We build steering units for a large maker of ready-to-run model cars, which reopens our supply contract every year. We need a small waterproof RC servo for next season's cars.

1. At 6 V it reaches at least 0.32 N m at stall, carries a steady 0.11 N m in intermittent driving, and turns 60 degrees in 0.10 s or less without load.
2. It works from a receiver at 4.8 to 6 V, on the usual pulse every 20 ms. It never draws more than 1.8 A, even blocked or reversed at full speed.
3. It steers through 180 degrees, with solid stops beyond. Play at the horn is 2 degrees at most.
4. It takes our horns: 25-tooth, 5 mm servo spline, held by a 2 mm thread-forming screw.
5. It fits a chassis opening of 35.5 x 16.8 mm, and may be tilted in lead first. Four screws of up to 3.5 mm hold it, on 42.6 x 8 mm. The output lies on the centre line, 8 to 10 mm from the middle towards the lead.
6. There is room for 26 mm below the chassis plate, 14 mm above it without the horn, and 54 mm along it.
7. Mass is 28 g at most, with lead and plug.
8. At least 250 mm of lead hangs free, ending in a JR-type three-way plug for 0.64 mm square pins at 2.54 mm.
9. Rain, spray and puddles must not get in.
10. Our service bench can change any stripped gear with hand tools.
11. Bought parts can come from a second source when contracts change.
12. We need 200,000 a year.

The maker should have the trade's usual reach: stamping, die casting, electronics assembly, turning and gear cutting, plastics and rubber moulding, powder metal, plating, and catalogue suppliers.

**Design reasoning**

**A ratio squeezed from both sides**

Speed and stall torque nearly fix the gearing between them. Sixty degrees in 0.10 s is 100 rpm. A brushed motor of 12 mm diameter and 15 mm length fits upright in a case under 16.8 mm wide. It gives 20,000 rpm free, and 2.7 mN m at 1.7 A when stalled on 6 V. Its winding is therefore about 3.5 ohm. If it is reversed at full speed, its own voltage adds to the supply and the current could reach 12 / 3.5 = 3.4 A, so the board has to limit it. I set the limit at 1.55 A, which leaves 2.7 x 1.55 / 1.7 = 2.46 mN m.

Speed allows at most 20,000 / 100 = 200:1. With four greased stages at an assumed 93% each, or 75% together, torque needs at least 0.32 / (0.00246 x 0.75) = 173:1. I choose 8:40, 10:41, 9:32 and 10:25, which make 182:1.

Three stages would save a gear but don't fit. The case is 13.8 mm wide inside, and a 25-tooth output wheel at module 0.5 already measures 13.3 mm over its tips. That leaves 73:1 for two stages, or 8.5:1 each. An 8-tooth pinion would then need a 68-tooth wheel, about 20 mm across at module 0.3.

Laying the motor down would shorten the body below the plate, but its shaft would then stand square to the output. That calls for a crown gear, whose play changes with every bit of end float. The depth allowed is ample, so the motor stands.

**Four meshes over two pins**

With a pin for every gear, the axes would span 3 x 7.2 + 8.75 = 30.4 mm. The motor's radius and the output wheel's bring that to 43 mm, against a 35.5 mm opening. So I fold the train. The first and third gears share a middle pin, and the second gear stands over the motor. Its pin needs a foot exactly where the motor pinion is, so a small tower covers the pinion and carries the pin on its roof. The second gear becomes a bell over that tower. Output, middle pin and motor lie on the centre line at x = 8.9, 0.15 and -7.05 from mid-body.

At stall the output mesh carries 0.33 N m / 6.25 mm = 53 N, and the mesh before it about 25 N. I give these two stages 25 degree flanks and faces of 4.2 and 2.8 mm. I estimate nominal root stress at just under 60 MPa, against about 110 MPa for damp glass-filled nylon. Peaks in the root are higher, so life at stall has to be tested.

Metal gears would shrug this off. But the last two gears hold about 0.9 cm³, so brass would add some 6 g and take the servo past 28 g. I keep PA6-GF30, but a hard blow can strip it. That stays open until the buyer has answered on a servo saver.

The middle pin is 1.2 mm thick and spans 9.6 mm between its seats. 53 N near the middle gives 53 x 9.6 / 4 = 127 N mm, or 750 MPa, and the other forces bring it near 900. It must be hardened steel. The second gear's pin is pressed into the tower. The middle pin locks the first gear under the tower's hood, and if it were pressed too, that gear could not be changed with hand tools. So it is a push fit in the deck, with 0.002 to 0.008 mm of play round an m6 pin, and pliers can draw it. The core of its seat is ground to suit after trial shots, as a hole 0.01 mm smaller would grip the pin again. At the horn this adds at most 1.45 x 0.008 / 6.25 rad, or 0.1 degree, as the third gear also rolls on the second. The top case steadies both pins. Their seats are blind at both ends with only 0.15 mm to spare, so the pins are ground to length, 0/-0.1.

**Holding the shaft and knowing its angle**

The output gear runs on a moulded seat below and in an oil-filled bronze bush above, 7.6 mm apart at their middles. A ball bearing would have less play, but it would sit just behind the shaft seal, where any leak would rust it. The bush sees about 43 N at stall with a 15 mm horn. Over 5 x 1.6 mm that is 5.4 MPa, at a rubbing speed of only 0.03 m/s.

A potentiometer sits under the output on the same axis. Driven from an earlier gear it would put gear play inside the measurement. Here, four small ribs in the output gear grip its flats by 0.06 mm. Its 240 degree track covers the 210 degrees between stops. A lug on the output wheel meets ribs in the top case at 105 degrees each way, and the controller stays within 90.

Horn play decides how the gears are moulded. Their bores have 0.03 mm of play on the pins, which calls for ground cores held to 0.01. At an ordinary moulding tolerance of 0.1, some would bind. Three pin gates in a ring let each gear shrink evenly.

**A case that opens at both ends**

A tub with a lid would bury either the gears or the solder joints. I split the case in three instead. The middle part has a deck, with gears above and motor, potentiometer and board below. All three parts are moulded in PBT-GF30, which takes up little water and so keeps the gear centres. Most walls are 1.1 to 1.3 mm thick, and outside they have at least 0.5 degree of draft. The middle case grows to 34.9 x 16.3 mm at its foot, still inside the opening. Four 1.6 x 24 screws enter from below, pass through the cover and middle case, and reach 4.9 mm into the top case.

A rubber ring in each seam would need a groove that 1.1 mm walls can't hold. The seams get lips with 0.05 mm of play and a film of sealant, which must also run round the screw posts, since water can follow a screw. The sealant isn't in the model's parts or assembly steps yet. On the shaft, a 1 mm O-ring is squeezed to 0.75 mm. A rubber grommet with ways 0.2 mm under the wire size seals the lead.

**Board, wires and the order they go in**

The 15.4 x 13.2 mm board lies beneath the potentiometer and beside the motor. It carries the controller, regulator, H-bridge and a shunt, which lets the controller's comparator cut each pulse at the limit. Ribs, two posts and a foam pad hold it. The motor wires are 23 mm long and the potentiometer's about 37, so the board lifts out for repair.

The pinion is pressed on the motor's shaft, so with a glued-in motor one stripped tooth would cost the middle case as well. I clamp the motor instead. A 3.5 x 1 O-ring, stretched over its rear boss, is squeezed to 0.75 mm by a ring in the cover and pushes the motor against the deck, where two pips keep it from turning.

The first gear slips in tilted under the tower's hood, then the middle pin is pushed in and the second pin pressed. Lead, inner wires and potentiometer are soldered to the board on the bench, with the grommet already stretched over the plug. With the case turned over on a nest that keeps the middle pin in, motor, potentiometer and board go in from below, and the motor's tags are soldered last. Nothing clamps the motor until the cover is on, so the case is turned back onto a second nest that keeps motor and board up. The second, output and third gears follow from above with grease. The top case comes down with ring and bush fitted. All is turned over with the nest for the cover and the screws, and the label comes last.

**Against the brief**

- Stall torque: 2.46 mN m x 182 x 0.75 = 0.335 N m, not shown yet at 6 V. The margin is 5% and rests on the assumed gear losses and on torque proportional to current, so it is to be tested. If it falls short, a motor with more torque at 1.55 A is needed.
- Speed: 20,000 / 182 = 110 rpm, or 0.09 s for 60 degrees. That is the bare motor's speed, so the need isn't proven: drag in the train may take 9% of it at most, which is to be tested. A lower ratio would cost torque, so the motor would have to change.
- Steady 0.11 N m: about 0.5 A and 0.9 W in the winding, with the motor's no-load current still to be added. Whether the motor bears that in intermittent driving is open: its temperature has to be worked out with the motor maker's data, then tested. If it is held for many minutes, the firmware is to fold the current back, to a level that the temperature test will set.
- Receiver: the controller runs from a 3.3 V regulator, so a 4.8 to 6 V supply suits it. Met on paper; reading the pulse rests on firmware still to be written and tested.
- Current: the motor is limited to 1.55 A, which leaves 0.25 A for the board. Met on paper; plugging in and reversing are to be tested.
- Travel: 180 degrees inside stops at 210, met; a full-speed run into the stops is to be tested. Play: estimated at 1.7 degrees, to be tested.
- Horn (25 teeth, 4.92 mm over the spline, 1.7 mm screw hole), hole pattern (42.6 x 8 mm, 4 mm holes), opening (34.9 x 16.3 mm in 35.5 x 16.8) and output position (8.9 mm): met. The grommet reaches 1.7 mm past the end of the opening, so the servo is tilted in lead first; with a thick plate that is to be tested.
- Room: 23 mm below the plate, 12.4 above and 48.2 along, met.
- Mass: 25.3 g, met.
- Lead and plug: 300 mm lead with the specified plug, met. Some 10 mm lies in case, grommet and plug, so about 290 mm hangs free, against 250.
- Water: to be tested. I claim no IP rating.
- Gear changes: met on paper, with fresh sealant. The second, third and output gears lift off. For the first gear, the motor is drawn down 2 mm, as its pinion reaches only 19.9 - 18.6 = 1.3 mm into the wheel. Pliers then pull the middle pin, which stands 29.8 - 21.4 = 8.4 mm clear of the gear. A stripped pinion is changed together with its motor, by unsoldering two tags. The pull on the pin and motor rattle are to be tested.
- Second sources: the plug is a common type. Motor, potentiometer, O-rings, screws, ground pins and the board's chips are still to be confirmed.
- Volume: at an assumed 20 s a shot, 200,000 shots take 1,100 of a year's 8,760 hours per single-cavity mould, so moulding is met. Assembly isn't covered by that: its time per servo and the number of stations have to be worked out.

The main weak spot is shock. There is no clutch, so the horn or linkage should have a servo saver. The buyer has still to say whether it does; if not, one must be added.

design.py (build123d, millimetres) builds the pieces and their assembly, and ends with product, the parts list, where each made piece names the folder of its shop programs. Part 1 of 2:

FILE: design.py
"""Slim 25 g digital RC servo: three-part case, four spur stages, potentiometer feedback."""
import math
from collections import namedtuple

from build123d import *


# ---- Case, outside. x runs from the motor end to the lead end; heights count from the base.
LENGTH, WIDTH, HEIGHT = 34.6, 16, 31  # length and width at the upper seam
CORNER_R, EDGE_R, SEAM_BREAK = 0.8, 0.3, 0.1
LOWER_SEAM, UPPER_SEAM = 2.8, 20.6
DRAFT, PLATEAU_DRAFT, COVER_DRAFT = 0.5, 3, 3
SHOULDER = [(-LENGTH / 2, 28.1), (-1.5, 30.6), (15.7, 30.6), (LENGTH / 2, 29)]  # top edge of the side walls
PLATEAU = [(-16.6, 28.1), (-13.8, HEIGHT), (16.3, HEIGHT), (17, 29)]  # label plateau and deck, from the side
PLATEAU_W = 14.8
GROOVE_X, GROOVE_W, LOBE_R, LOBE_DROP = -1.7, 0.8, 1.9, 0.1
LABEL_X, LABEL_L, LABEL_W, LABEL_R, LABEL_T = -7.7, 10.2, 13, 0.6, 0.15
LABEL_MARGIN, LABEL_DEPTH = 0.2, 0.25
OUTPUT_X = 8.9
BOSS_FOOT_D, BOSS_TOP_D, BOSS_H, BOSS_BLEND = 12, 9.4, 1.7, 0.5
EAR_SPAN, EAR_W, EAR_Z, EAR_T = 48.2, 14.8, 23, 2.1
MOUNT_X, MOUNT_Y, MOUNT_D = 42.6, 8, 4  # mounting holes, for rubber eyelets or screws to 3.5 mm
COVER_EDGE_R, COVER_STEP, RECESS_Z, RECESS_R, RECESS_BLEND = 1, 0.03, 1.5, 1.7, 1.2

# ---- Case, inside
WALL, RIB, LEAD_IN = 1.1, 0.8, 0.3
CEILING, ROOF_W, SHOULDER_T = 29.6, 12.6, 1.5  # gear room under the plateau
DECK_UNDER, DECK_TOP = 17.3, 18.4
SCREW_X, SCREW_Y, POST_R = 15.4, 6.1, 1.9
SCREW_D, SCREW_L, SCREW_HEAD_D, SCREW_HEAD_H, SCREW_PITCH = 1.6, 24, 2.8, 0.8, 0.5
SCREW_CLEAR_D, SCREW_PILOT_D, SCREW_PILOT_L = 1.8, 1.3, 6.5
LIP_PLAY, LIP_T, LIP_H = 0.05, 0.85, 0.6

# ---- Gear train, 182:1. The pinion is shifted out by the stage's shift, and the wheel in until the centres fit.
Stage = namedtuple("Stage", "module pinion wheel pressure_angle shift centres")
PIN_CENTRES, OUTPUT_CENTRES = 7.2, 8.75
STAGE_1 = Stage(0.3, 8, 40, 20, 0.4, PIN_CENTRES)
STAGE_2 = Stage(0.28, 10, 41, 20, 0.55, PIN_CENTRES)
STAGE_3 = Stage(0.35, 9, 32, 25, 0.3, PIN_CENTRES)  # stout teeth: 25 N and 58 MPa in the root at stall
STAGE_4 = Stage(0.5, 10, 25, 25, 0.2, OUTPUT_CENTRES)  # 53 N and 59 MPa at stall
PINION_ADDENDUM, WHEEL_ADDENDUM, THINNING = 0.9, 1, 0.04  # in modules
RUN_PLAY = 0.03  # gear bores and seat, moulded on ground cores to 0.01; with the teeth, under 2 degrees of play at the horn
JOURNAL_PLAY = 0.05  # in the bush, where damp polyamide swells by 0.02
PIN_GRIP, PIN_PLAY = 0.01, 0.01  # the second pin is pressed into the tower; the middle pin's foot and both upper seats are push fits
SLIP_PLAY, END_PLAY, MOTOR_PLAY = 0.03, 0.1, 0.1
FLOAT, FACE_GAP, TIP_GAP = 0.15, 0.35, 0.15  # end float of the gears, and the room beside and round a wheel
MIDDLE_X = OUTPUT_X - OUTPUT_CENTRES
MOTOR_X = MIDDLE_X - PIN_CENTRES
PINION_Z, PINION_H, PINION_GRIP = 18.1, 1.8, 0.05
FIRST_FACE, SECOND_FACE, THIRD_FACE, OUTPUT_FACE = 0.9, 1.2, 2.8, 4.2
FIRST_Z, FIRST_TILT, BORE_FLARE = 18.6, 30, 0.2  # the first gear goes in tilted, under the tower's hood
SECOND_Z = FIRST_Z + FIRST_FACE + FACE_GAP
THIRD_Z = OUTPUT_Z = SECOND_Z + SECOND_FACE + FACE_GAP
GATES, GATE_POCKET_D, GATE_POCKET_H, FIRST_GATE_R, SECOND_GATE_R = 3, 1.2, 0.35, 2.25, 3.9
FIRST_H, THIRD_H = THIRD_Z - FIRST_Z, OUTPUT_FACE + FACE_GAP + THIRD_FACE
SECOND_H, SECOND_PINION_H = THIRD_Z + THIRD_H - SECOND_Z, THIRD_FACE + FACE_GAP
BELL_D, BELL_WALL, NECK_D = 7.9, 1, 4.2
THIRD_DISH_D, THIRD_DISH_H, OUTPUT_HUB_D = 5, 0.7, 5.4
OUTPUT_CORE = (6.6, 8.6, 2.8)  # ring-shaped coring under the wheel: inner and outer diameter, depth
LUG_W, LUG_H, LUG_REACH, STOP_T, STOP_ANGLE, TRAVEL = 2, 2, 5.5, 1.7, 105, 90  # the lug ends short of the tooth gaps, so that it draws
SPLINE_D, SHAFT_TOP = 4.92, 35.4  # the 5 mm size of the 25T servo spline
SPLINE_TEETH, SPLINE_ROOT_D = 25, 4.6  # 25T servo spline for the horn
HORN_HOLE_D, HORN_HOLE_L = 1.7, 5.5  # for the horn's 2 mm thread-forming screw
MIDDLE_PIN_D, MIDDLE_PIN_L, MIDDLE_PIN_Z = 1.2, 14, 15.8  # hardened and ground
SECOND_PIN_D, SECOND_PIN_L, SECOND_PIN_Z = 1, 8, 22  # hardened and ground
PIN_SHORT = 0.1  # both pins stand between blind seats, so their ends are ground: never longer than drawn, and this much shorter at most
PIN_BOSS_D, PIN_NOSE_D = 3.1, 2.3  # the second pin's upper seat ends in a nose that the third wheel clears
MIDDLE_BOSS_Z = THIRD_Z + THIRD_H - THIRD_DISH_H + FLOAT  # underside of the upper pin seats
SECOND_BOSS_Z = SECOND_Z + SECOND_H + FLOAT
TOWER_D, TOWER_ROOF, TOWER_TOP, CHAMBER_D, CHAMBER_TOP = 5.3, 21.8, 24.2, 3.6, 20.3  # over the pinion
SEAT_FOOT_D, SEAT_D, SEAT_H = 4.8, 4, 1.8  # lower bearing of the output
SLOT_PLAY, SLOT_RIB_R, SLOT_RIB_PITCH, SLOT_RIB_L = 0.2, 0.25, 1, 2  # the potentiometer's drive
SLOT_GRIP = 0.06  # its ribs stand this much closer than the shaft's flats
BUSH_BORE, BUSH_D, BUSH_H, BUSH_Z, BUSH_CHAMFER, BUSH_LAND = 5, 8.2, 1.6, 29.1, 0.2, 0.25
JOURNAL_D = BUSH_BORE - JOURNAL_PLAY
BUSH_GRIP, KNURL_RIBS, KNURL_R, KNURL_BITE = 0.03, 12, 0.8, 0.06  # a light press centres the bush, a straight knurl holds it
SHAFT_CORD, SHAFT_GLAND_D, SHAFT_GLAND_H, SHAFT_HOLE_D = 1, 6.45, 1.3, 5.2

# ---- Motor, potentiometer, board
MOTOR_D, MOTOR_L, MOTOR_BOSS_D, MOTOR_BOSS_H, MOTOR_SHAFT_D = 12, 15, 4, 0.6, 1
MOTOR_PIP_Y, MOTOR_PIP_D, MOTOR_TAG_Y, MOTOR_TAG_L = 4.2, 1.2, 4.4, 0.9
ARMATURE_D, ARMATURE_L, MOTOR_END_T, COMMUTATOR_D = 8.2, 9, 1, 2.4
CRADLE_H, CRADLE_W = 8, 9
MOTOR_RING_H = 0.75  # the cover squeezes the ring behind the motor to this height, which clamps the motor
WIPER_D, WIPER_T, TAG_T = 9.5, 1.2, 0.3
POT_D, POT_H, POT_POCKET_H, POT_SHAFT_D, POT_FLATS, POT_FLAT_L = 13, 4.4, 2.8, 2, 1.3, 3.6
CRUSH_RIBS, CRUSH_RIB_R, CRUSH = 3, 0.3, 0.08  # ribs that grip the potentiometer where the pocket's wall is backed
POT_SHAFT_TOP, POT_KEY, POT_TAG_Y, POT_TAG_PITCH, POT_TAG_L = 27.1, 1, 4.5, 2.5, 1.5
POT_SCREW_R, POT_SCREW_ANGLE, POT_SCREW_L, POT_SCREW_HEAD_D, POT_SCREW_RIM_T = 8.2, 210, 4, 5, 0.4  # its washer head laps the rim
BOARD_X, BOARD_L, BOARD_W, BOARD_T, BOARD_Z = 7.4, 15.4, 13.2, 0.8, 4.8
BOARD_RIB_X, BOARD_LEDGE_Y, BOARD_KEY_Y, BOARD_KEY_R = (4.6, 12.9), 5.7, 6.8, 0.6
BOARD_POST_X, BOARD_POST_Y = 5.7, 5.9
PAD_X, PAD_L, PAD_W, PAD_R, PAD_T, PAD_SQUEEZE = 10.1, 3.2, 7.2, 0.8, 2, 0.6
LEAD_PAD_X, LEAD_PAD_PITCH, MOTOR_PAD_X, MOTOR_PAD_Y = 12.6, 2, 1.1, 5.2  # solder holes
POT_PAD_X, POT_PAD_Y, POT_PAD_PITCH = 9.5, -5.3, 1.8  # solder holes
LOOP_R, LOOP_Y, LOOP_STAGGER = 2.4, 2.2, 0.6  # the slack turns of the inner wires

# ---- Lead and plug
WIRE_D, INNER_WIRE_D = 1.2, 0.8
LEAD_Z = BOARD_Z - WIRE_D / 2
LEAD_GRIP = 0.2  # the grommet's ways are this much under the wires' size
NOTCH_W, NOTCH_H, GROMMET_FLANGE, GROMMET_RIM, GROMMET_NOSE, GROMMET_SQUEEZE = 5.4, 2.8, 0.8, 0.6, 1.2, 0.3
PLUG_L, PLUG_W, PLUG_T, PLUG_PITCH = 14, 7.9, 2.6, 2.54  # JR servo plug, for 0.64 square pins
PLUG_GRIP_L, PLUG_WINDOW, PLUG_LATCH_X, PLUG_LATCH_W, PLUG_CELL = 5, (3.5, 8.5), 5.8, 1.6, 1.7
PLUG_AT, PLUG_TURN = (13.6, -27.5), 7
CONTACT_X, CONTACT_L, CONTACT_BOX_L, CONTACT_SIDE, CRIMP_L = 0.8, 11.5, 4.9, 1.6, 1.5
LEAD_LOOP = [((24.3, -0.8, 3.2), 2), ((139, 8.6, 0), 5), ((158, -6, 0), -87), ((143, -21, 0), 181), ((42, -23.9, 1), 183)]

TO_LEAD, TO_MOTOR = 0, 180
ON_BASE = (Align.CENTER, Align.CENTER, Align.MIN)
SCREWS = [(sx * SCREW_X, sy * SCREW_Y) for sx in (-1, 1) for sy in (-1, 1)]


def lean(height, angle=DRAFT):
    """How far a drafted wall moves over this height."""
    return height * math.tan(math.radians(angle))


def polar(radius, angle):
    return radius * math.cos(angle), radius * math.sin(angle)


def level(z, x=0, y=0):
    return Plane(origin=(x, y, z))


FOOT_GROWTH = lean(UPPER_SEAM - LOWER_SEAM)  # the middle case is this much wider a side at its foot
END_WALL_X = LENGTH / 2 - WALL
POT_SCREW = Vector(OUTPUT_X, 0, DECK_UNDER - POT_H) + Vector(*polar(POT_SCREW_R, math.radians(POT_SCREW_ANGLE)))


def case_outline(z, grow=0):
    with BuildSketch(level(z)) as outline:
        RectangleRounded(LENGTH + 2 * grow, WIDTH + 2 * grow, CORNER_R + grow)
    return outline.sketch


def room_outline(z, inset=0):
    """The room inside the walls and the four screw posts; the lips follow it."""
    fillet_r = WIDTH / 2 - WALL - SCREW_Y
    post, bend = POST_R + inset, fillet_r - inset
    x, y = SCREW_X - POST_R - fillet_r, SCREW_Y - POST_R - fillet_r
    with BuildSketch(level(z)) as outline:
        with BuildLine():
            for sx in (-1, 1):
                Line((sx * (SCREW_X + bend), -y), (sx * (SCREW_X + bend), y))
                Line((-x, sx * (SCREW_Y + bend)), (x, sx * (SCREW_Y + bend)))
                for sy in (-1, 1):
                    turns = [(x, SCREW_Y + bend), (x + bend, SCREW_Y), (SCREW_X, y + bend), (SCREW_X + bend, y)]
                    turns = [(sx * u, sy * v) for u, v in turns]
                    for start, end, radius in zip(turns, turns[1:], (bend, -post, bend)):
                        RadiusArc(start, end, sx * sy * radius)
        make_face()
    return outline.sketch


def inside_lip(z):
    """What the lip leaves open"""
    inset = LIP_PLAY + LIP_T
    with BuildSketch(level(z)) as outline:
        Rectangle(LENGTH - 2 * (WALL + inset), WIDTH - 2 * (WALL + inset))
        with Locations(*SCREWS):
            Circle(POST_R + inset, mode=Mode.SUBTRACT)
        fillet(outline.vertices(), LEAD_IN)
    return outline.sketch


def room_prism(z0, z1, inset=0, angle=DRAFT):
    """The room from z0 up to z1, with walls that lean inward."""
    with BuildPart() as prism:
        loft([room_outline(z0, inset), room_outline(z1, inset + lean(z1 - z0, angle))], ruled=True)
    return prism.part


def side_profile(top_edge, drop=0):
    """All that lies under a top edge, seen from the side; the edge's end slopes run on past the case."""
    def run_on(a, b):
        return a[0] + math.copysign(1, a[0]), a[1] + (a[1] - b[1]) / abs(a[0] - b[0])
    edge = [run_on(top_edge[0], top_edge[1]), *top_edge[1:-1], run_on(top_edge[-1], top_edge[-2])]
    with BuildSketch(Plane.XZ) as profile:
        Polygon((edge[0][0], 0), (edge[-1][0], 0), *[(x, z - drop) for x, z in reversed(edge)], align=None)
    return profile.sketch


def count_and_shift(stage, pinion):
    if pinion:
        return stage.pinion, stage.shift
    return stage.wheel, stage.centres / stage.module - (stage.pinion + stage.wheel) / 2 - stage.shift


def tip_radius(stage, pinion=False):
    count, shift = count_and_shift(stage, pinion)
    return stage.module * (count / 2 + shift + (PINION_ADDENDUM if pinion else WHEEL_ADDENDUM))


def root_blend(base, root, half_gap):
    """The involute's roll angle at which a full-round root runs into it without a corner; half_gap is an angle on the base circle."""
    radius = base - root
    for _ in range(20):
        roll = math.sqrt(max(((root + radius) / base) ** 2 - 1, 0))
        radius = base * (half_gap + roll - math.atan(roll))
    return roll - radius / base


def teeth(stage, z, mate, pinion=False):
    """Involute teeth with round roots; a pinion's flanks run down to its base circle.
    Toward its mate, at that angle from x, a wheel has a tooth and a pinion a gap."""
    module = stage.module
    count, shift = count_and_shift(stage, pinion)
    pressure, pitch = math.radians(stage.pressure_angle), 2 * math.pi / count
    base = module * count / 2 * math.cos(pressure)
    tip, root = tip_radius(stage, pinion), module * (count / 2 + shift - 1.25)
    half_at_base = (math.pi / 2 + 2 * shift * math.tan(pressure) - THINNING) / count + math.tan(pressure) - pressure
    first = 0 if pinion else root_blend(base, root, pitch / 2 - half_at_base)
    foot, last = base * math.hypot(1, first), math.sqrt((tip / base) ** 2 - 1)
    rolls = [first + (last - first) * k / 4 for k in range(5)]
    flank = [(base * math.hypot(1, t), half_at_base - t + math.atan(t)) for t in rolls]
    rising, falling = ([polar(r, way * half) for r, half in flank] for way in (-1, 1))
    with BuildLine() as tooth:
        Spline(*rising)
        ThreePointArc(rising[-1], (tip, 0), falling[-1])
        Spline(*falling)
        ThreePointArc(falling[0], polar(root, pitch / 2), polar(foot, pitch - flank[0][1]))
    places = [Rot(0, 0, mate + 360 / count * (k + 0.5 * pinion)) for k in range(count)]
    with BuildSketch(level(z)) as outline:
        make_face([place * edge for place in places for edge in tooth.edges()])
    return outline.sketch


def cored_hole(x, y, z, diameter, depth, lead_in=0.0):
    """A cored hole from its mouth at z, upward if depth is positive; it has this diameter at its far end."""
    r, way = diameter / 2, math.copysign(1, depth)
    mouth = r + (lean(abs(depth)) if abs(depth) > 3 else 0)
    rim = [(mouth + lead_in, 0), (mouth, way * lead_in)] if lead_in else [(mouth, 0)]
    with BuildPart() as hole:
        with BuildSketch(Plane(origin=(x, y, z), x_dir=(1, 0, 0), z_dir=(0, -1, 0))):
            Polygon((0, 0), *rim, (r, depth), (0, depth), align=None)
        revolve(axis=Axis((x, y, z), (0, 0, 1)))
    return hole.part


def top_skin():
    """The top case from outside."""
    with BuildPart() as plateau:
        with BuildSketch(Plane.XZ):
            Polygon(*PLATEAU, (PLATEAU[-1][0], EAR_Z), (PLATEAU[0][0], EAR_Z), align=None)
        extrude(amount=WIDTH / 2, both=True)
        with BuildSketch(Plane.YZ):
            foot = PLATEAU_W / 2 + lean(HEIGHT - EAR_Z, PLATEAU_DRAFT)
            Polygon((-foot, EAR_Z), (foot, EAR_Z), (PLATEAU_W / 2, HEIGHT), (-PLATEAU_W / 2, HEIGHT), align=None)
        extrude(amount=LENGTH, both=True, mode=Mode.INTERSECT)
        # Groove between plateau and deck, round the lobe; the shoulders are its floor
        with BuildSketch(level(EAR_Z, GROOVE_X)):
            Circle(LOBE_R + GROOVE_W)
            Rectangle(GROOVE_W, WIDTH + 2, align=(Align.MIN, Align.CENTER))
            Rectangle(WIDTH, WIDTH + 2, align=(Align.MAX, Align.CENTER), mode=Mode.SUBTRACT)
        extrude(amount=HEIGHT - EAR_Z, mode=Mode.SUBTRACT)
        fillet(plateau.edges().filter_by(lambda e: e.bounding_box().max.Z > EAR_Z + 1), EDGE_R)
    with BuildPart() as lobe:
        with BuildSketch(level(EAR_Z, GROOVE_X)):
            Circle(LOBE_R)
        extrude(amount=HEIGHT - LOBE_DROP - EAR_Z)
        fillet(lobe.edges().group_by(Axis.Z)[-1], EDGE_R - LOBE_DROP)
    with BuildPart() as ears:
        with BuildSketch(level(EAR_Z)):
            RectangleRounded(EAR_SPAN, EAR_W, CORNER_R)
            with GridLocations(MOUNT_X, MOUNT_Y, 2, 2):
                Circle(MOUNT_D / 2, mode=Mode.SUBTRACT)
        extrude(amount=EAR_T)
        fillet(ears.edges().group_by(Axis.Z)[-1], EDGE_R)
    with BuildPart() as skin:
        loft([case_outline(UPPER_SEAM), case_outline(HEIGHT, -lean(HEIGHT - UPPER_SEAM))], ruled=True)
        extrude(side_profile(SHOULDER), WIDTH, both=True, mode=Mode.INTERSECT)
        shoulders = skin.faces().filter_by(lambda f: f.normal_at().Z > 0.5)
        walls = skin.faces().filter_by(lambda f: abs(f.normal_at().Z) < 0.1)
        fillet([e for e in shoulders.edges() if e in walls.edges()], EDGE_R)
        add([plateau.part, lobe.part, ears.part])
        # Label recess
        with BuildSketch(level(HEIGHT, LABEL_X)):
            RectangleRounded(LABEL_L + 2 * LABEL_MARGIN, LABEL_W + 2 * LABEL_MARGIN, LABEL_R + LABEL_MARGIN)
        extrude(amount=-LABEL_DEPTH, mode=Mode.SUBTRACT)
        # Conical boss, blended into the deck
        with Locations((OUTPUT_X, 0, HEIGHT)):
            Cone(BOSS_FOOT_D / 2, BOSS_TOP_D / 2, BOSS_H, align=ON_BASE)
        fillet(skin.edges().filter_by(GeomType.CIRCLE).filter_by(lambda e: math.isclose(e.radius, BOSS_FOOT_D / 2)), BOSS_BLEND)
        fillet(skin.edges().group_by(Axis.Z)[-1], EDGE_R)
    return skin.part


def top_hollow():
    """The gear room with its bores, less the pin bosses, bush seat and stops that hang into it"""
    stop_z, gland, seat = OUTPUT_Z + OUTPUT_FACE + FACE_GAP, BUSH_Z + BUSH_H, (BUSH_D - BUSH_GRIP) / 2
    with BuildPart() as roof:
        with BuildSketch(level(OUTPUT_Z)):
            RectangleRounded(2 * (SCREW_X - POST_R / 2), ROOF_W, 2 * POST_R)
        extrude(amount=HEIGHT - OUTPUT_Z, taper=DRAFT)
        extrude(side_profile(PLATEAU, HEIGHT - CEILING), WIDTH, both=True, mode=Mode.INTERSECT)
    with BuildPart() as room:
        add(room_prism(UPPER_SEAM, HEIGHT))
        extrude(side_profile(SHOULDER, SHOULDER_T), WIDTH, both=True, mode=Mode.INTERSECT)
        add(roof.part)
        # Upper seats of the two pins, and the ring round the bush with its tie to the end wall
        for x, diameter, z in ((MIDDLE_X, PIN_BOSS_D, MIDDLE_BOSS_Z), (MOTOR_X, PIN_NOSE_D, SECOND_BOSS_Z),
                               (MOTOR_X, PIN_BOSS_D, SECOND_BOSS_Z + FACE_GAP), (OUTPUT_X, BUSH_D + 2 * WALL, BUSH_Z)):
            with Locations((x, 0, z)):
                Cylinder(diameter / 2, HEIGHT - z, align=ON_BASE, mode=Mode.SUBTRACT)
        with Locations((OUTPUT_X, 0, BUSH_Z)):
            Box(SCREW_X - OUTPUT_X, BUSH_D, HEIGHT - BUSH_Z, align=(Align.MIN, Align.CENTER, Align.MIN), mode=Mode.SUBTRACT)
        # Stops for the output's lug; the bush goes in between them
        with BuildSketch(level(stop_z, OUTPUT_X)):
            with Locations(Rot(0, 0, STOP_ANGLE) * Pos(BUSH_D / 2 + LEAD_IN, LUG_W / 2)):
                Rectangle(WIDTH / 4, STOP_T, align=(Align.MIN, Align.MIN))
            mirror(about=Plane.XZ)
        extrude(amount=HEIGHT - stop_z, mode=Mode.SUBTRACT)
        # Bush seat, gland of the shaft ring and the shaft's way out
        with BuildSketch(Plane.XZ):
            bore = [(0, BUSH_Z), (seat + LEAD_IN, BUSH_Z), (seat, BUSH_Z + LEAD_IN), (seat, gland),
                    (SHAFT_GLAND_D / 2 + END_PLAY, gland), (SHAFT_GLAND_D / 2, gland + 2 * END_PLAY),
                    (SHAFT_GLAND_D / 2, gland + SHAFT_GLAND_H), (SHAFT_HOLE_D / 2, gland + SHAFT_GLAND_H),
                    (SHAFT_HOLE_D / 2, HEIGHT + BOSS_H), (0, HEIGHT + BOSS_H)]
            Polygon(*[(OUTPUT_X + r, z) for r, z in bore], align=None)
        revolve(axis=Axis((OUTPUT_X, 0, 0), (0, 0, 1)))
        # Blind holes for the pins and the screws
        for x, diameter, mouth, top in ((MIDDLE_X, MIDDLE_PIN_D, MIDDLE_BOSS_Z, MIDDLE_PIN_Z + MIDDLE_PIN_L),
                                        (MOTOR_X, SECOND_PIN_D, SECOND_BOSS_Z, SECOND_PIN_Z + SECOND_PIN_L)):
            add(cored_hole(x, 0, mouth, diameter + PIN_PLAY, top + FLOAT - mouth, LEAD_IN))
        add([cored_hole(x, y, UPPER_SEAM, SCREW_PILOT_D, SCREW_PILOT_L, LEAD_IN) for x, y in SCREWS])
    return room.part


def make_top_case():
    with BuildPart() as case:
        add(top_skin())
        add(top_hollow(), mode=Mode.SUBTRACT)
    return case.part


def lip(z):
    """The locating rim that enters the case part above, with its lead-in"""
    with BuildPart() as rim:
        extrude(room_outline(z, LIP_PLAY), LIP_H - LEAD_IN)
        add(room_prism(z + LIP_H - LEAD_IN, z + LIP_H, LIP_PLAY, 25))
        extrude(inside_lip(z), LIP_H, mode=Mode.SUBTRACT)
    return rim.part


def grommet_section(x, z, grow=0):
    """The notch for the lead, seen along x"""
    with BuildSketch(Plane(origin=(x, 0, z), x_dir=(0, 1, 0), z_dir=(1, 0, 0))) as section:
        Trapezoid(NOTCH_W + 2 * grow, NOTCH_H + grow, 90 - COVER_DRAFT, align=(Align.CENTER, Align.MIN))
        fillet(section.vertices().group_by(Axis.Y)[-1], CORNER_R + grow)
    return section.sketch


def middle_hollow():
    """The hollow under the deck, less the cradle, pocket and ribs that hang into it"""
    board_top, key_z, side = BOARD_Z + BOARD_T, BOARD_Z - 1, WIDTH / 2
    with BuildPart() as cradle:
        with BuildSketch(level(DECK_UNDER - CRADLE_H, MOTOR_X)):
            Circle(MOTOR_D / 2 + WALL)
            Rectangle(2 * MOTOR_D, CRADLE_W, mode=Mode.INTERSECT)
            Rectangle(RIB, 2 * side)
        extrude(amount=CRADLE_H, taper=-DRAFT)
    with BuildPart() as room:
        add(room_prism(LOWER_SEAM, DECK_UNDER))
        add(cradle.part, mode=Mode.SUBTRACT)
        # Pocket for the potentiometer, and the boss under the middle pin
        with BuildSketch(level(DECK_UNDER, OUTPUT_X)):
            Circle(POT_D / 2 + WALL)
            with Locations((BOARD_RIB_X[0] - OUTPUT_X, 0)):
                Rectangle(LENGTH / 2, WIDTH, align=(Align.MIN, Align.CENTER))
            with Locations((MIDDLE_X - OUTPUT_X, 0)):
                Rectangle(2 * PIN_BOSS_D, PIN_BOSS_D)
        extrude(amount=-POT_POCKET_H, mode=Mode.SUBTRACT)
        # Ribs on which the board lies; a round key runs on from the first pair through its notches, and the second pair joins the screw posts
        with BuildSketch(level(board_top)):
            with Locations(*[(x, way * (BOARD_LEDGE_Y + 1)) for x in BOARD_RIB_X for way in (-1, 1)]):
                Rectangle(RIB, 2)
            with Locations(*[(BOARD_RIB_X[1], way * (BOARD_LEDGE_Y + 1)) for way in (-1, 1)]):
                Rectangle(POST_R, 2, align=(Align.MIN, Align.CENTER))
        extrude(amount=DECK_UNDER - board_top, taper=-DRAFT, mode=Mode.SUBTRACT)
        with Locations(*[(BOARD_RIB_X[0], way * BOARD_KEY_Y, key_z) for way in (-1, 1)]):
            Cone(BOARD_KEY_R - LEAD_IN, BOARD_KEY_R, BOARD_Z - key_z, align=ON_BASE, mode=Mode.SUBTRACT)
        with Locations(*[(BOARD_RIB_X[0], way * BOARD_KEY_Y, BOARD_Z) for way in (-1, 1)]):
            Cone(BOARD_KEY_R, BOARD_KEY_R + lean(DECK_UNDER - BOARD_Z), DECK_UNDER - BOARD_Z, align=ON_BASE, mode=Mode.SUBTRACT)
        add(cored_hole(MOTOR_X, 0, DECK_UNDER - CRADLE_H, MOTOR_D + MOTOR_PLAY, CRADLE_H, LEAD_IN))
        add(cored_hole(OUTPUT_X, 0, DECK_UNDER - POT_POCKET_H, POT_D + 2 * END_PLAY, POT_POCKET_H, LEAD_IN))
        with Locations((OUTPUT_X, 0, DECK_UNDER - POT_POCKET_H + 2 * LEAD_IN)):
            with PolarLocations(POT_D / 2 - CRUSH + CRUSH_RIB_R, CRUSH_RIBS, start_angle=180 / CRUSH_RIBS):
                Cylinder(CRUSH_RIB_R, POT_POCKET_H - 2 * LEAD_IN, align=ON_BASE, mode=Mode.SUBTRACT)
        # Boss for the screw that holds the potentiometer in
        with Locations(POT_SCREW):
            Cone(PIN_BOSS_D / 2, PIN_BOSS_D / 2 + lean(POT_H), POT_H, align=ON_BASE, mode=Mode.SUBTRACT)
        add(cored_hole(*POT_SCREW, SCREW_PILOT_D, POT_SCREW_L + SCREW_PITCH, LEAD_IN))
        # Key for the potentiometer and pips for the motor
        with Locations((OUTPUT_X + POT_D / 2, 0, DECK_UNDER - POT_POCKET_H)):
            Box(2 * POT_KEY, POT_KEY, POT_POCKET_H, align=ON_BASE, mode=Mode.SUBTRACT)
        with Locations(*[(MOTOR_X, way * MOTOR_PIP_Y, DECK_UNDER - RIB) for way in (-1, 1)]):
            Cone(MOTOR_PIP_D / 2 - 2 * END_PLAY, MOTOR_PIP_D / 2 - SLIP_PLAY, RIB, align=ON_BASE, mode=Mode.SUBTRACT)
        # The pinion's chamber and the seat of the motor's boss
        add(cored_hole(MOTOR_X, 0, DECK_UNDER, MOTOR_BOSS_D + SLIP_PLAY, MOTOR_BOSS_H + END_PLAY, LEAD_IN))
        with Locations((MOTOR_X, 0, DECK_UNDER)):
            Cylinder(CHAMBER_D / 2, CHAMBER_TOP - DECK_UNDER, align=ON_BASE)
        add(cored_hole(OUTPUT_X, 0, DECK_UNDER, POT_SHAFT_D + 2 * END_PLAY, OUTPUT_Z + SEAT_H - DECK_UNDER, LEAD_IN))
        # The lower halves of the screw holes, and the grommet's notch
        add([cored_hole(x, y, LOWER_SEAM, SCREW_CLEAR_D, (UPPER_SEAM - LOWER_SEAM) / 2) for x, y in SCREWS])
        extrude(grommet_section(LENGTH / 2 - 2 * WALL, LOWER_SEAM), 3 * WALL)
    return room.part


def middle_skin():
    """The middle case from outside and from above."""
    with BuildPart() as case:
        loft([case_outline(LOWER_SEAM, FOOT_GROWTH), case_outline(UPPER_SEAM)], ruled=True)
        chamfer(case.edges().group_by(Axis.Z)[-1], SEAM_BREAK)
        # Gear deck and lip
        extrude(inside_lip(UPPER_SEAM), DECK_TOP - UPPER_SEAM, mode=Mode.SUBTRACT)
        add(lip(UPPER_SEAM))
        # The tower carries the second pin over the pinion; it and the lip are cut back round the wheels
        with Locations((MOTOR_X, 0, DECK_TOP)):
            Cylinder(tip_radius(STAGE_2) + TIP_GAP, TOWER_TOP - DECK_TOP, align=ON_BASE, mode=Mode.SUBTRACT)
            Cylinder(TOWER_D / 2, TOWER_ROOF - DECK_TOP, align=ON_BASE)
        with Locations((MIDDLE_X, 0, DECK_TOP)):
            clear = tip_radius(STAGE_1) + TIP_GAP
            Cone(clear, clear + lean(TOWER_TOP - DECK_TOP), TOWER_TOP - DECK_TOP, align=ON_BASE, mode=Mode.SUBTRACT)
        # The second pin's boss is whole all round, and hangs over the first wheel as a hood
        with Locations((MOTOR_X, 0, CHAMBER_TOP)):
            Cylinder(CHAMBER_D / 2, TOWER_TOP - CHAMBER_TOP, align=ON_BASE)
        # Thrust face of the first gear, and the output's seat with its ribs
        with Locations((MIDDLE_X, 0, DECK_TOP)):
            Cylinder(PIN_BOSS_D / 2, FIRST_Z - DECK_TOP, align=ON_BASE)
        with Locations((OUTPUT_X, 0, DECK_TOP)):
            Cone(SEAT_FOOT_D / 2 + lean(OUTPUT_Z - DECK_TOP), SEAT_FOOT_D / 2, OUTPUT_Z - DECK_TOP, align=ON_BASE)
            Box(RIB, WIDTH - 2 * WALL - LIP_T, RIB, align=ON_BASE)
        with Locations((OUTPUT_X, 0, OUTPUT_Z)):
            Cylinder((SEAT_D - RUN_PLAY) / 2, SEAT_H, align=ON_BASE)
        chamfer(case.edges().filter_by_position(Axis.Z, OUTPUT_Z + SEAT_H - END_PLAY, HEIGHT).filter_by(lambda e: e.is_closed), LEAD_IN)
        # Pin seats, and the upper halves of the screw holes
        for x, diameter, mouth, foot in ((MIDDLE_X, MIDDLE_PIN_D + PIN_PLAY, FIRST_Z, MIDDLE_PIN_Z),
                                         (MOTOR_X, SECOND_PIN_D - PIN_GRIP, TOWER_TOP, SECOND_PIN_Z)):
            add(cored_hole(x, 0, mouth, diameter, foot - mouth, LEAD_IN), mode=Mode.SUBTRACT)
        add([cored_hole(x, y, UPPER_SEAM, SCREW_CLEAR_D, (LOWER_SEAM - UPPER_SEAM) / 2) for x, y in SCREWS], mode=Mode.SUBTRACT)
    return case.part


def make_middle_case():
    with BuildPart() as case:
        add(middle_skin())
        add(middle_hollow(), mode=Mode.SUBTRACT)
    return case.part


def cover_blank(z):
    """The cover's drafted walls, from z up to the seam."""
    rim = FOOT_GROWTH - COVER_STEP
    with BuildPart() as blank:
        loft([case_outline(z, rim - lean(LOWER_SEAM - z, COVER_DRAFT)), case_outline(LOWER_SEAM, rim)], ruled=True)
    return blank.part


def make_bottom_cover():
    with BuildPart() as base:  # recessed at its corners for the screw heads, and blended all round
        add(cover_blank(0))
        with BuildSketch(level(LOWER_SEAM)):
            with Locations(*[(x + math.copysign(RECESS_R, x), y + math.copysign(RECESS_R, y)) for x, y in SCREWS]):
                RectangleRounded(4 * RECESS_R, 4 * RECESS_R, RECESS_R)
        extrude(amount=-LOWER_SEAM, taper=-COVER_DRAFT, mode=Mode.SUBTRACT)
        upright = base.edges().filter_by(lambda e: e.bounding_box().size.Z > RECESS_Z)
        fillet(upright.filter_by(lambda e: abs(e.center().X) > SCREW_X + 1 or abs(e.center().Y) > SCREW_Y + 1), RECESS_BLEND)
        fillet(base.edges().group_by(Axis.Z)[0], COVER_EDGE_R)
    with BuildPart() as cover:
        add(cover_blank(RECESS_Z))
        fillet(cover.edges().group_by(Axis.Z)[0], EDGE_R)
        add(base.part)
        # Hollow and lip
        extrude(inside_lip(LOWER_SEAM), WALL - LOWER_SEAM, mode=Mode.SUBTRACT)
        add(lip(LOWER_SEAM))
        with Locations((END_WALL_X, 0, LOWER_SEAM)):
            Box(3 * GROMMET_FLANGE, NOTCH_W + 2 * GROMMET_RIM + 2 * END_PLAY, LIP_H, align=ON_BASE, mode=Mode.SUBTRACT)
        # Room round the motor, a ring that squeezes the O-ring behind it, and a rib that presses the pad
        backing = DECK_UNDER - MOTOR_L - FLOAT
        with Locations((MOTOR_X, 0, backing)):
            Cylinder(MOTOR_D / 2 + TIP_GAP, LOWER_SEAM + LIP_H - backing, align=ON_BASE, mode=Mode.SUBTRACT)
        with BuildSketch(level(WALL, MOTOR_X)):
            Circle(MOTOR_BOSS_D / 2 + END_PLAY + RIB)
            Circle(MOTOR_BOSS_D / 2 + END_PLAY, mode=Mode.SUBTRACT)
        extrude(amount=DECK_UNDER - MOTOR_L - MOTOR_RING_H - WALL)
        with BuildSketch(level(WALL, PAD_X)):
            SlotOverall(PAD_W - 1, WALL, rotation=90)
        extrude(amount=BOARD_Z - PAD_T + PAD_SQUEEZE - WALL)
        # Two posts trap the board's motor end against its ribs
        with Locations(*[(BOARD_POST_X, way * BOARD_POST_Y, WALL) for way in (-1, 1)]):
            height = BOARD_Z - SLIP_PLAY - WALL
            Cone(WALL / 2 + lean(height, COVER_DRAFT / 2), WALL / 2, height, align=ON_BASE)
        add([cored_hole(x, y, RECESS_Z, SCREW_CLEAR_D, LOWER_SEAM - RECESS_Z) for x, y in SCREWS], mode=Mode.SUBTRACT)
    return cover.part


def gear_bore(pin_d, mouth, end):
    """The running bore of a compound gear, with a lead-in at the mouth that the pin enters"""
    r, way = (pin_d + RUN_PLAY) / 2, math.copysign(1, end - mouth)
    with BuildPart() as bore:
        with BuildSketch(Plane.XZ):
            Polygon((0, mouth), (r + BORE_FLARE, mouth), (r, mouth + way * LEAD_IN), (r, end), (0, end), align=None)
        revolve(axis=Axis.Z)
    return bore.part


def gate_pockets(radius):
    """A ring of pockets under a wheel, which keep the scars of its gates clear of what it runs over"""
    with BuildPart() as pockets:
        with PolarLocations(radius, GATES):
            Cone(GATE_POCKET_D / 2, GATE_POCKET_D / 2 - lean(GATE_POCKET_H, 30), GATE_POCKET_H, align=ON_BASE)
    return pockets.part


def make_motor_pinion():
    """Pressed on the motor's knurled shaft"""
    with BuildPart() as gear:
        extrude(teeth(STAGE_1, 0, TO_LEAD, pinion=True), PINION_H)
        Hole((MOTOR_SHAFT_D - PINION_GRIP) / 2)
    return gear.part


def make_first_gear():
    """Low on the middle pin, wheel down"""
    with BuildPart() as gear:
        extrude(teeth(STAGE_1, 0, TO_MOTOR), FIRST_FACE)
        extrude(teeth(STAGE_2, FIRST_FACE, TO_MOTOR, pinion=True), FIRST_H - FIRST_FACE)
        add(gear_bore(MIDDLE_PIN_D, FIRST_H, 0), mode=Mode.SUBTRACT)
        add(gate_pockets(FIRST_GATE_R), mode=Mode.SUBTRACT)
    return gear.part


def make_second_gear():
    """A bell that sits over the pinion's tower"""
    inside = TOWER_TOP - SECOND_Z
    with BuildPart() as gear:
        extrude(teeth(STAGE_2, 0, TO_LEAD), SECOND_FACE)
        with BuildSketch(level(SECOND_FACE)):
            Circle(BELL_D / 2)
        extrude(amount=inside + BELL_WALL - SECOND_FACE, taper=2 * DRAFT)
        fillet(gear.edges().group_by(Axis.Z)[-1], BELL_WALL / 2)
        with BuildSketch(level(inside + BELL_WALL)):
            Circle(NECK_D / 2)
        extrude(amount=SECOND_H - SECOND_PINION_H - inside - BELL_WALL, taper=2 * DRAFT)
        extrude(teeth(STAGE_3, SECOND_H - SECOND_PINION_H, TO_LEAD, pinion=True), SECOND_PINION_H)
        with BuildSketch():
            Circle(BELL_D / 2 - BELL_WALL)
        extrude(amount=inside, taper=2 * DRAFT, mode=Mode.SUBTRACT)
        add(gear_bore(SECOND_PIN_D, inside, SECOND_H), mode=Mode.SUBTRACT)
        add(gate_pockets(SECOND_GATE_R), mode=Mode.SUBTRACT)
    return gear.part


def make_third_gear():
    """It rides on the first gear, with its wheel over the output wheel"""
    with BuildPart() as gear:
        extrude(teeth(STAGE_4, 0, TO_LEAD, pinion=True), THIRD_H - THIRD_FACE)
        extrude(teeth(STAGE_3, THIRD_H - THIRD_FACE, TO_MOTOR), THIRD_FACE)
        with BuildSketch(level(THIRD_H)):
            Circle(THIRD_DISH_D / 2)
        extrude(amount=-THIRD_DISH_H, taper=30, mode=Mode.SUBTRACT)
        add(gear_bore(MIDDLE_PIN_D, 0, THIRD_H), mode=Mode.SUBTRACT)
    return gear.part


def sensor_slot():
    """The potentiometer's flats are pushed in between four small ribs, which grip them and turn it without play"""
    mouth, depth = SEAT_H + LEAD_IN, POT_FLAT_L + LEAD_IN
    length, width = POT_SHAFT_D + LEAD_IN, POT_FLATS + SLOT_PLAY
    ribs = [(sx * SLOT_RIB_PITCH / 2, sy * ((POT_FLATS - SLOT_GRIP) / 2 + SLOT_RIB_R)) for sx in (-1, 1) for sy in (-1, 1)]
    with BuildPart() as slot:
        with BuildSketch(level(mouth)):
            Rectangle(length, width)
        extrude(amount=depth, taper=DRAFT)
        with BuildSketch(level(mouth)):
            Rectangle(length + 2 * LEAD_IN, width + 2 * LEAD_IN)
        extrude(amount=2 * LEAD_IN, taper=45)
        with Locations(*[(x, y, mouth + depth - SLOT_RIB_L) for x, y in ribs]):
            Cylinder(SLOT_RIB_R, SLOT_RIB_L, align=ON_BASE, mode=Mode.SUBTRACT)
            Cone(SLOT_RIB_R / 2, SLOT_RIB_R, LEAD_IN, align=(Align.CENTER, Align.CENTER, Align.MAX), mode=Mode.SUBTRACT)
    return slot.part


def make_output_gear():
    shoulder, neck, top = (z - OUTPUT_Z for z in (BUSH_Z - FLOAT, HEIGHT + BOSS_H, SHAFT_TOP))
    pitch, crest, root = 2 * math.pi / SPLINE_TEETH, SPLINE_D / 2, SPLINE_ROOT_D / 2
    with BuildPart() as shaft:  # 25T spline, with a lead-in for the horn
        with BuildSketch(level(neck)):
            with BuildLine():
                for k in range(2 * SPLINE_TEETH):
                    ThreePointArc(polar((crest + root) / 2, pitch * (k - 0.5) / 2), polar(root if k % 2 else crest, pitch * k / 2),
                                  polar((crest + root) / 2, pitch * (k + 0.5) / 2))
            make_face()
        extrude(amount=top - neck)
        with Locations((0, 0, neck)):
            Cone(root - END_PLAY + top - neck, root - END_PLAY, top - neck, align=ON_BASE, mode=Mode.INTERSECT)
    with BuildPart() as gear:
        # Wheel, hub and stop lug
        extrude(teeth(STAGE_4, 0, TO_MOTOR), OUTPUT_FACE)
        with Locations((0, 0, OUTPUT_FACE)):
            Cone(OUTPUT_HUB_D / 2 + lean(shoulder - OUTPUT_FACE, 1.2 * DRAFT), OUTPUT_HUB_D / 2, shoulder - OUTPUT_FACE, align=ON_BASE)
            Box(LUG_REACH, LUG_W, LUG_H, align=(Align.MIN, Align.CENTER, Align.MIN))
        with Locations((0, 0, shoulder)):
            Cylinder(JOURNAL_D / 2, neck - shoulder, align=ON_BASE)
        add(shaft.part)
        # Coring, the bore for the seat, the slot for the potentiometer and the horn screw's hole
        with BuildSketch():
            Circle(OUTPUT_CORE[1] / 2)
            Circle(OUTPUT_CORE[0] / 2, mode=Mode.SUBTRACT)
        extrude(amount=OUTPUT_CORE[2], mode=Mode.SUBTRACT)
        add(cored_hole(0, 0, 0, SEAT_D, SEAT_H + LEAD_IN, END_PLAY), mode=Mode.SUBTRACT)
        add(sensor_slot(), mode=Mode.SUBTRACT)
        add(cored_hole(0, 0, top, HORN_HOLE_D, -HORN_HOLE_L, END_PLAY), mode=Mode.SUBTRACT)
    return gear.part


def bush_end(z, way):
    """From bore to rim at one end of the bush: the face, a chamfer and the land that spares the punch"""
    rim = BUSH_D / 2
    return [(BUSH_BORE / 2, z), (rim - BUSH_LAND - BUSH_CHAMFER, z), (rim - BUSH_LAND, z + way * BUSH_CHAMFER), (rim, z + way * BUSH_CHAMFER)]


def bush_knurl(z):
    """The ribs that bite into the top case"""
    with BuildSketch(level(z)) as ribs:
        with PolarLocations(BUSH_D / 2 + KNURL_BITE - KNURL_R, KNURL_RIBS, start_angle=180 / KNURL_RIBS):
            Circle(KNURL_R)
        Circle(BUSH_D / 2 - BUSH_LAND / 2, mode=Mode.SUBTRACT)
    return ribs.sketch


def make_output_bush():
    with BuildPart() as bush:
        with BuildSketch(Plane.XZ):
            Polygon(*bush_end(0, 1), *reversed(bush_end(BUSH_H, -1)), align=None)
        revolve(axis=Axis.Z)
        extrude(bush_knurl(BUSH_CHAMFER), BUSH_H - 2 * BUSH_CHAMFER)
    return bush.part


def make_label():
    with BuildPart() as label:
        with BuildSketch():
            RectangleRounded(LABEL_L, LABEL_W, LABEL_R)
        extrude(amount=LABEL_T)
    return label.part


def make_pad():
    """Foam that holds the board against its ribs"""
    with BuildPart() as pad:
        with BuildSketch():
            RectangleRounded(PAD_L, PAD_W, PAD_R)
        extrude(amount=PAD_T)
    return pad.part


def grommet_body():
    """A neck between two flanges, and a tapered nose. Its origin lies on the end wall's inner face"""
    outside = WALL + FOOT_GROWTH
    with BuildPart() as body:
        extrude(grommet_section(-GROMMET_FLANGE - SLIP_PLAY, 0, GROMMET_RIM), GROMMET_FLANGE)
        extrude(grommet_section(-SLIP_PLAY, 0, GROMMET_SQUEEZE), outside + SLIP_PLAY)
        extrude(grommet_section(outside, 0, GROMMET_RIM), GROMMET_FLANGE)
        loft([grommet_section(outside + GROMMET_FLANGE, 0, GROMMET_RIM / 2),
              grommet_section(outside + GROMMET_FLANGE + GROMMET_NOSE, 0, -GROMMET_RIM / 4)], ruled=True)
    return body.part


def wire_way(length):
    """Three round ways side by side, joined for the webs of the flat lead, which they grip along their length"""
    with BuildPart() as way:
        with BuildSketch(Plane.YZ.offset(-GROMMET_FLANGE - SLIP_PLAY)):
            with Locations((0, LEAD_Z - LOWER_SEAM)):
                Rectangle(2 * WIRE_D, WIRE_D / 2)
                with GridLocations(WIRE_D, 1, 3, 1):
                    Circle((WIRE_D - LEAD_GRIP) / 2)
        extrude(amount=length)
    return way.part


def make_grommet():
    with BuildPart() as grommet:
        add(grommet_body())
        add(wire_way(LENGTH / 4), mode=Mode.SUBTRACT)
    return grommet.part


def board_outline():
    """Scalloped round the screw posts and notched for two keys"""
    with BuildSketch() as outline:
        RectangleRounded(BOARD_L, BOARD_W, 0.5)
        with Locations(*[(SCREW_X - BOARD_X, way * SCREW_Y) for way in (-1, 1)]):
            Circle(POST_R + LEAD_IN, mode=Mode.SUBTRACT)
        with Locations(*[(BOARD_RIB_X[0] - BOARD_X, way * BOARD_KEY_Y) for way in (-1, 1)]):
            Circle(BOARD_KEY_R + END_PLAY, mode=Mode.SUBTRACT)
    return outline.sketch


def make_control_board():
    with BuildPart() as board:
        extrude(board_outline(), BOARD_T)
    return board.part


# ---- Bought parts
def make_motor_can():
    """The front face lies on z = 0"""
    with BuildPart() as can:
        with Locations((0, 0, -MOTOR_L)):
            Cylinder(MOTOR_D / 2, MOTOR_L, align=ON_BASE)
        fillet(can.edges().filter_by(GeomType.CIRCLE), 0.4)
        with Locations((0, 0, -MOTOR_L - MOTOR_BOSS_H)):
            Cylinder(MOTOR_BOSS_D / 2, MOTOR_L + 2 * MOTOR_BOSS_H, align=ON_BASE)
        with Locations(*[(0, way * MOTOR_TAG_Y, -MOTOR_L - MOTOR_TAG_L) for way in (-1, 1)]):
            Box(TAG_T, 1.4, MOTOR_TAG_L, align=ON_BASE)
        with Locations((0, MOTOR_PIP_Y), (0, -MOTOR_PIP_Y)):
            Hole(MOTOR_PIP_D / 2, MOTOR_END_T - END_PLAY)
        with Locations((0, 0, MOTOR_END_T - MOTOR_L)):  # the room inside the magnets
            Cylinder(ARMATURE_D / 2 + LEAD_IN, MOTOR_L - 2 * MOTOR_END_T, align=ON_BASE, mode=Mode.SUBTRACT)
        Hole((MOTOR_SHAFT_D + SLIP_PLAY) / 2)
    return can.part


def make_motor_rotor():
    """Shaft, commutator and a wound armature of three poles"""
    with BuildPart() as rotor:
        with Locations((0, 0, -MOTOR_L - MOTOR_BOSS_H)):
            Cylinder(MOTOR_SHAFT_D / 2, MOTOR_L + MOTOR_BOSS_H + PINION_Z + PINION_H - DECK_UNDER, align=ON_BASE)
        chamfer(rotor.edges().filter_by(GeomType.CIRCLE), END_PLAY)
        with Locations((0, 0, -MOTOR_L / 2)):
            Cylinder(COMMUTATOR_D / 2, MOTOR_L - 2 * MOTOR_END_T - END_PLAY)
        with BuildSketch(level(-1.5 * MOTOR_END_T)):
            Circle(ARMATURE_D / 2)
            with PolarLocations(ARMATURE_D / 2, 3):
                SlotOverall(ARMATURE_D / 2, 1, mode=Mode.SUBTRACT)
        extrude(amount=-ARMATURE_L)
    return rotor.part


def make_potentiometer_body():
    """The front face lies on z = 0"""
    with BuildPart() as body:
        with Locations((0, 0, -POT_H)):
            Cylinder(POT_D / 2, POT_H, align=ON_BASE)
        chamfer(body.edges().filter_by(GeomType.CIRCLE), LEAD_IN)
        with Locations((POT_D / 2, 0, -POT_H)):
            Box(2 * (POT_KEY + END_PLAY), POT_KEY + END_PLAY, POT_H, align=ON_BASE, mode=Mode.SUBTRACT)
        with Locations(*[(k * POT_TAG_PITCH, POT_TAG_Y, -POT_H - POT_TAG_L) for k in (-1, 0, 1)]):
            Box(1.2, TAG_T, POT_TAG_L, align=ON_BASE)
        with Locations((0, 0, -POT_H / 2)):  # the wiper's room
            Cylinder(WIPER_D / 2 + LEAD_IN, WIPER_T + END_PLAY, mode=Mode.SUBTRACT)
        Hole((POT_SHAFT_D + SLIP_PLAY) / 2)
    return body.part

def make_potentiometer_shaft():
    """Its two flats enter the output gear's slot"""
    top = POT_SHAFT_TOP - DECK_UNDER
    with BuildPart() as shaft:
        with Locations((0, 0, -POT_H)):
            Cylinder(POT_SHAFT_D / 2, POT_H + top, align=ON_BASE)
        with Locations(*[(0, way * (POT_FLATS + POT_SHAFT_D) / 2, top - POT_FLAT_L - LEAD_IN) for way in (-1, 1)]):
            Box(2 * POT_SHAFT_D, POT_SHAFT_D, 2 * POT_FLAT_L, align=ON_BASE, mode=Mode.SUBTRACT)
        chamfer(shaft.edges().group_by(Axis.Z)[-1], 2 * END_PLAY)
        with Locations((0, 0, -POT_H / 2)):  # wiper carrier
            Cylinder(WIPER_D / 2, WIPER_T)
    return shaft.part


def make_pin(diameter, length):
    with BuildPart() as pin:
        Cylinder(diameter / 2, length, align=ON_BASE)
        chamfer(pin.edges().filter_by(GeomType.CIRCLE), diameter / 10)
    return pin.part


def make_screw(length, washer_d=0):
    with BuildPart() as screw:
        with BuildSketch(Plane.XZ):
            Polygon((0, -length), (SCREW_D / 3, -length), (SCREW_D / 2, 0.8 - length), (SCREW_D / 2, 0),
                    (SCREW_HEAD_D / 2, 0), (SCREW_HEAD_D / 2, SCREW_HEAD_H), (0, SCREW_HEAD_H), align=None)
        revolve(axis=Axis.Z)
        fillet(screw.edges().filter_by(GeomType.CIRCLE).group_by(Axis.Z)[-1], SCREW_HEAD_H / 2)
        if washer_d:
            Cylinder(washer_d / 2, POT_SCREW_RIM_T, align=ON_BASE)
        with BuildSketch(level(SCREW_HEAD_H)):  # cross recess, size 0
            Rectangle(1.6, 0.4)
            Rectangle(0.4, 1.6)
        extrude(amount=-0.6, mode=Mode.SUBTRACT)
    return screw.part


def make_case_screw():
    return make_screw(SCREW_L)


def make_potentiometer_screw():
    return make_screw(POT_SCREW_L, POT_SCREW_HEAD_D)


def make_shaft_ring():
    with BuildPart() as ring:
        Torus((JOURNAL_D / 2 + SHAFT_GLAND_D / 2) / 2, SHAFT_CORD / 2)
    return ring.part


def make_motor_ring():
    """Stretched over the motor's rear boss"""
    with BuildPart() as ring:
        Torus((MOTOR_BOSS_D + SHAFT_CORD) / 2 - SLIP_PLAY, SHAFT_CORD / 2)
    return ring.part


def make_plug_housing():
    """The mouth lies on x = 0, and the wires leave toward +x."""
    poles = [k * PLUG_PITCH for k in (-1, 0, 1)]
    along, roof = (Align.MIN, Align.CENTER, Align.MIN), (PLUG_T + PLUG_CELL) / 2
    with BuildPart() as housing:
        Box(PLUG_L - PLUG_GRIP_L, PLUG_W - 0.2, PLUG_T, align=along)
        chamfer(housing.edges().filter_by(Axis.X).group_by(Axis.Z)[0], 0.5)  # polarising bevels
        chamfer(housing.edges().filter_by(Axis.Z).group_by(Axis.X)[0], 0.2)
        with Locations((PLUG_L - PLUG_GRIP_L, 0)):
            Box(PLUG_GRIP_L, PLUG_W + 0.2, PLUG_T, align=along)
        with Locations(*[(CONTACT_X, y, roof - PLUG_CELL) for y in poles]):
            Box(PLUG_L, PLUG_CELL, PLUG_CELL, align=along, mode=Mode.SUBTRACT)
        with Locations(*[(0, y, PLUG_T / 2) for y in poles]):
            Box(2 * CONTACT_X, 1, 1, mode=Mode.SUBTRACT)
        with Locations((PLUG_WINDOW[0], 0, roof - 0.1)):
            Box(PLUG_WINDOW[1] - PLUG_WINDOW[0], 2 * PLUG_PITCH + PLUG_CELL + 0.2, PLUG_T, align=along, mode=Mode.SUBTRACT)
        for y in poles:  # latches, with a barb behind each contact's box
            with BuildSketch(Plane.XZ.offset(-y)):
                Polygon((PLUG_LATCH_X, roof - 0.4), (PLUG_LATCH_X + 1.2, roof), (PLUG_WINDOW[1], roof),
                        (PLUG_WINDOW[1], PLUG_T), (PLUG_LATCH_X, PLUG_T), align=None)
            extrude(amount=PLUG_LATCH_W / 2, both=True)
    return housing.part


def make_plug_contact():
    """Socket box, neck, conductor crimp and insulation crimp along +x."""
    along = (Align.MIN, Align.CENTER, Align.CENTER)
    with BuildPart() as contact:
        Box(CONTACT_BOX_L, CONTACT_SIDE, CONTACT_SIDE, align=along)
        fillet(contact.edges().filter_by(Axis.X), 0.3)
        Box(CONTACT_BOX_L, 0.7, 0.7, align=along, mode=Mode.SUBTRACT)
        with Locations((CONTACT_BOX_L - 1.3, 0, CONTACT_SIDE / 2)):
            Box(0.5, CONTACT_SIDE, 0.6, mode=Mode.SUBTRACT)
        with Locations((0, 0, 0.15 - CONTACT_SIDE / 2)):
            Box(CONTACT_L, 1, 0.3, align=along)
        with Locations((CONTACT_L - 4.2, 0, -0.25)):
            Box(2, 1.3, 1.1, align=along)
        with BuildSketch(Plane.YZ.offset(CONTACT_L)):
            RectangleRounded(CONTACT_SIDE, CONTACT_SIDE, 0.5)
            Circle(WIRE_D / 2, mode=Mode.SUBTRACT)
        extrude(amount=-CRIMP_L)
    return contact.part


PLUG = Location((*PLUG_AT, 0), (0, 0, PLUG_TURN))


def lead_wire(k):
    """One of the three wires of the 300 mm flat lead, from its solder hole to its contact; k is -1, 0 or 1."""
    def in_plug(x):
        return (PLUG * Pos(x, 0, PLUG_T / 2)).position
    floor, back, mouth = WIRE_D / 2, 180 + PLUG_TURN, END_WALL_X - GROMMET_FLANGE
    way = [((mouth, 0, LEAD_Z), 0, WIRE_D), ((LENGTH / 2 + GROMMET_FLANGE + GROMMET_NOSE, 0, LEAD_Z), 0, WIRE_D),
           *[(place, heading, WIRE_D) for place, heading in LEAD_LOOP],
           (in_plug(PLUG_L + 1), back, PLUG_PITCH), (in_plug(CONTACT_X + CONTACT_L - CRIMP_L), back, PLUG_PITCH)]
    splay = 2 * math.atan((WIRE_D - LEAD_PAD_PITCH) * k / (mouth - LEAD_PAD_X))
    points = [["case", [LEAD_PAD_X, k * LEAD_PAD_PITCH, LEAD_Z], [*polar(1, splay), 0]]]
    for (x, y, z), heading, pitch in way:
        dx, dy = polar(1, math.radians(heading))
        points.append(["case", [x - k * pitch * dy, y + k * pitch * dx, max(z, floor)], [dx, dy, 0]])
    return points


def motor_wire(way):
    """23 mm long, so that the board lifts out; the slack lies in a loop on the cover's floor"""
    floor, high = DECK_UNDER - MOTOR_L - MOTOR_TAG_L + TAG_T, BOARD_Z - LOOP_R
    turn_x, inner = MOTOR_PAD_X + LOOP_R, MOTOR_PAD_Y - 2 * LOOP_R
    run = [([MOTOR_X + TAG_T / 2, MOTOR_TAG_Y, floor], [1, 0, 0]),
           ([MOTOR_X + LOOP_R, MOTOR_TAG_Y, floor], [1, 0, 0]),
           ([turn_x, inner, floor], [1, 0, 0]),
           ([turn_x + LOOP_R, inner + LOOP_R, (floor + high) / 2], [0, 2 * LOOP_R, high - floor]),
           ([turn_x, MOTOR_PAD_Y, high], [-1, 0, 0]),
           ([MOTOR_PAD_X, MOTOR_PAD_Y, BOARD_Z], [0, 0, 1])]
    return [["case", [x, way * y, z], [dx, way * dy, dz]] for (x, y, z), (dx, dy, dz) in run]


def potentiometer_wire(k):
    """About 37 mm long, so that it is soldered with the board beside the case; the slack lies in one turn over the board"""
    def half_turn(start, end, side):
        across = end - start
        return [(start, (0, side, 0)), ((start + end) / 2 + Vector(0, side * across.length / 2), across), (end, (0, -side, 0))]
    tag, hole, board_top = OUTPUT_X + k * POT_TAG_PITCH, POT_PAD_X + k * POT_PAD_PITCH, BOARD_Z + BOARD_T
    high, low = DECK_UNDER - POT_H - POT_TAG_L + TAG_T, board_top + LOOP_R
    back, middle = tag - 2 * LOOP_R, (high + low + LOOP_STAGGER) / 2
    near, far = -LOOP_Y - k * LOOP_STAGGER, LOOP_Y + k * LOOP_STAGGER
    run = [((tag, POT_TAG_Y - TAG_T / 2, high), (0, -1, 0)),
           *half_turn(Vector(tag, near, high), Vector(back, near, middle), -1),
           *half_turn(Vector(back, far, middle), Vector(hole, far, low), 1),
           ((hole, POT_PAD_Y + LOOP_R, low), (0, -1, 0)),
           ((hole, POT_PAD_Y, board_top), (0, 0, -1))]
    return [["case", list(place), list(heading)] for place, heading in run]


if __name__ == "__main__":
    screw, contact = make_case_screw(), make_plug_contact()
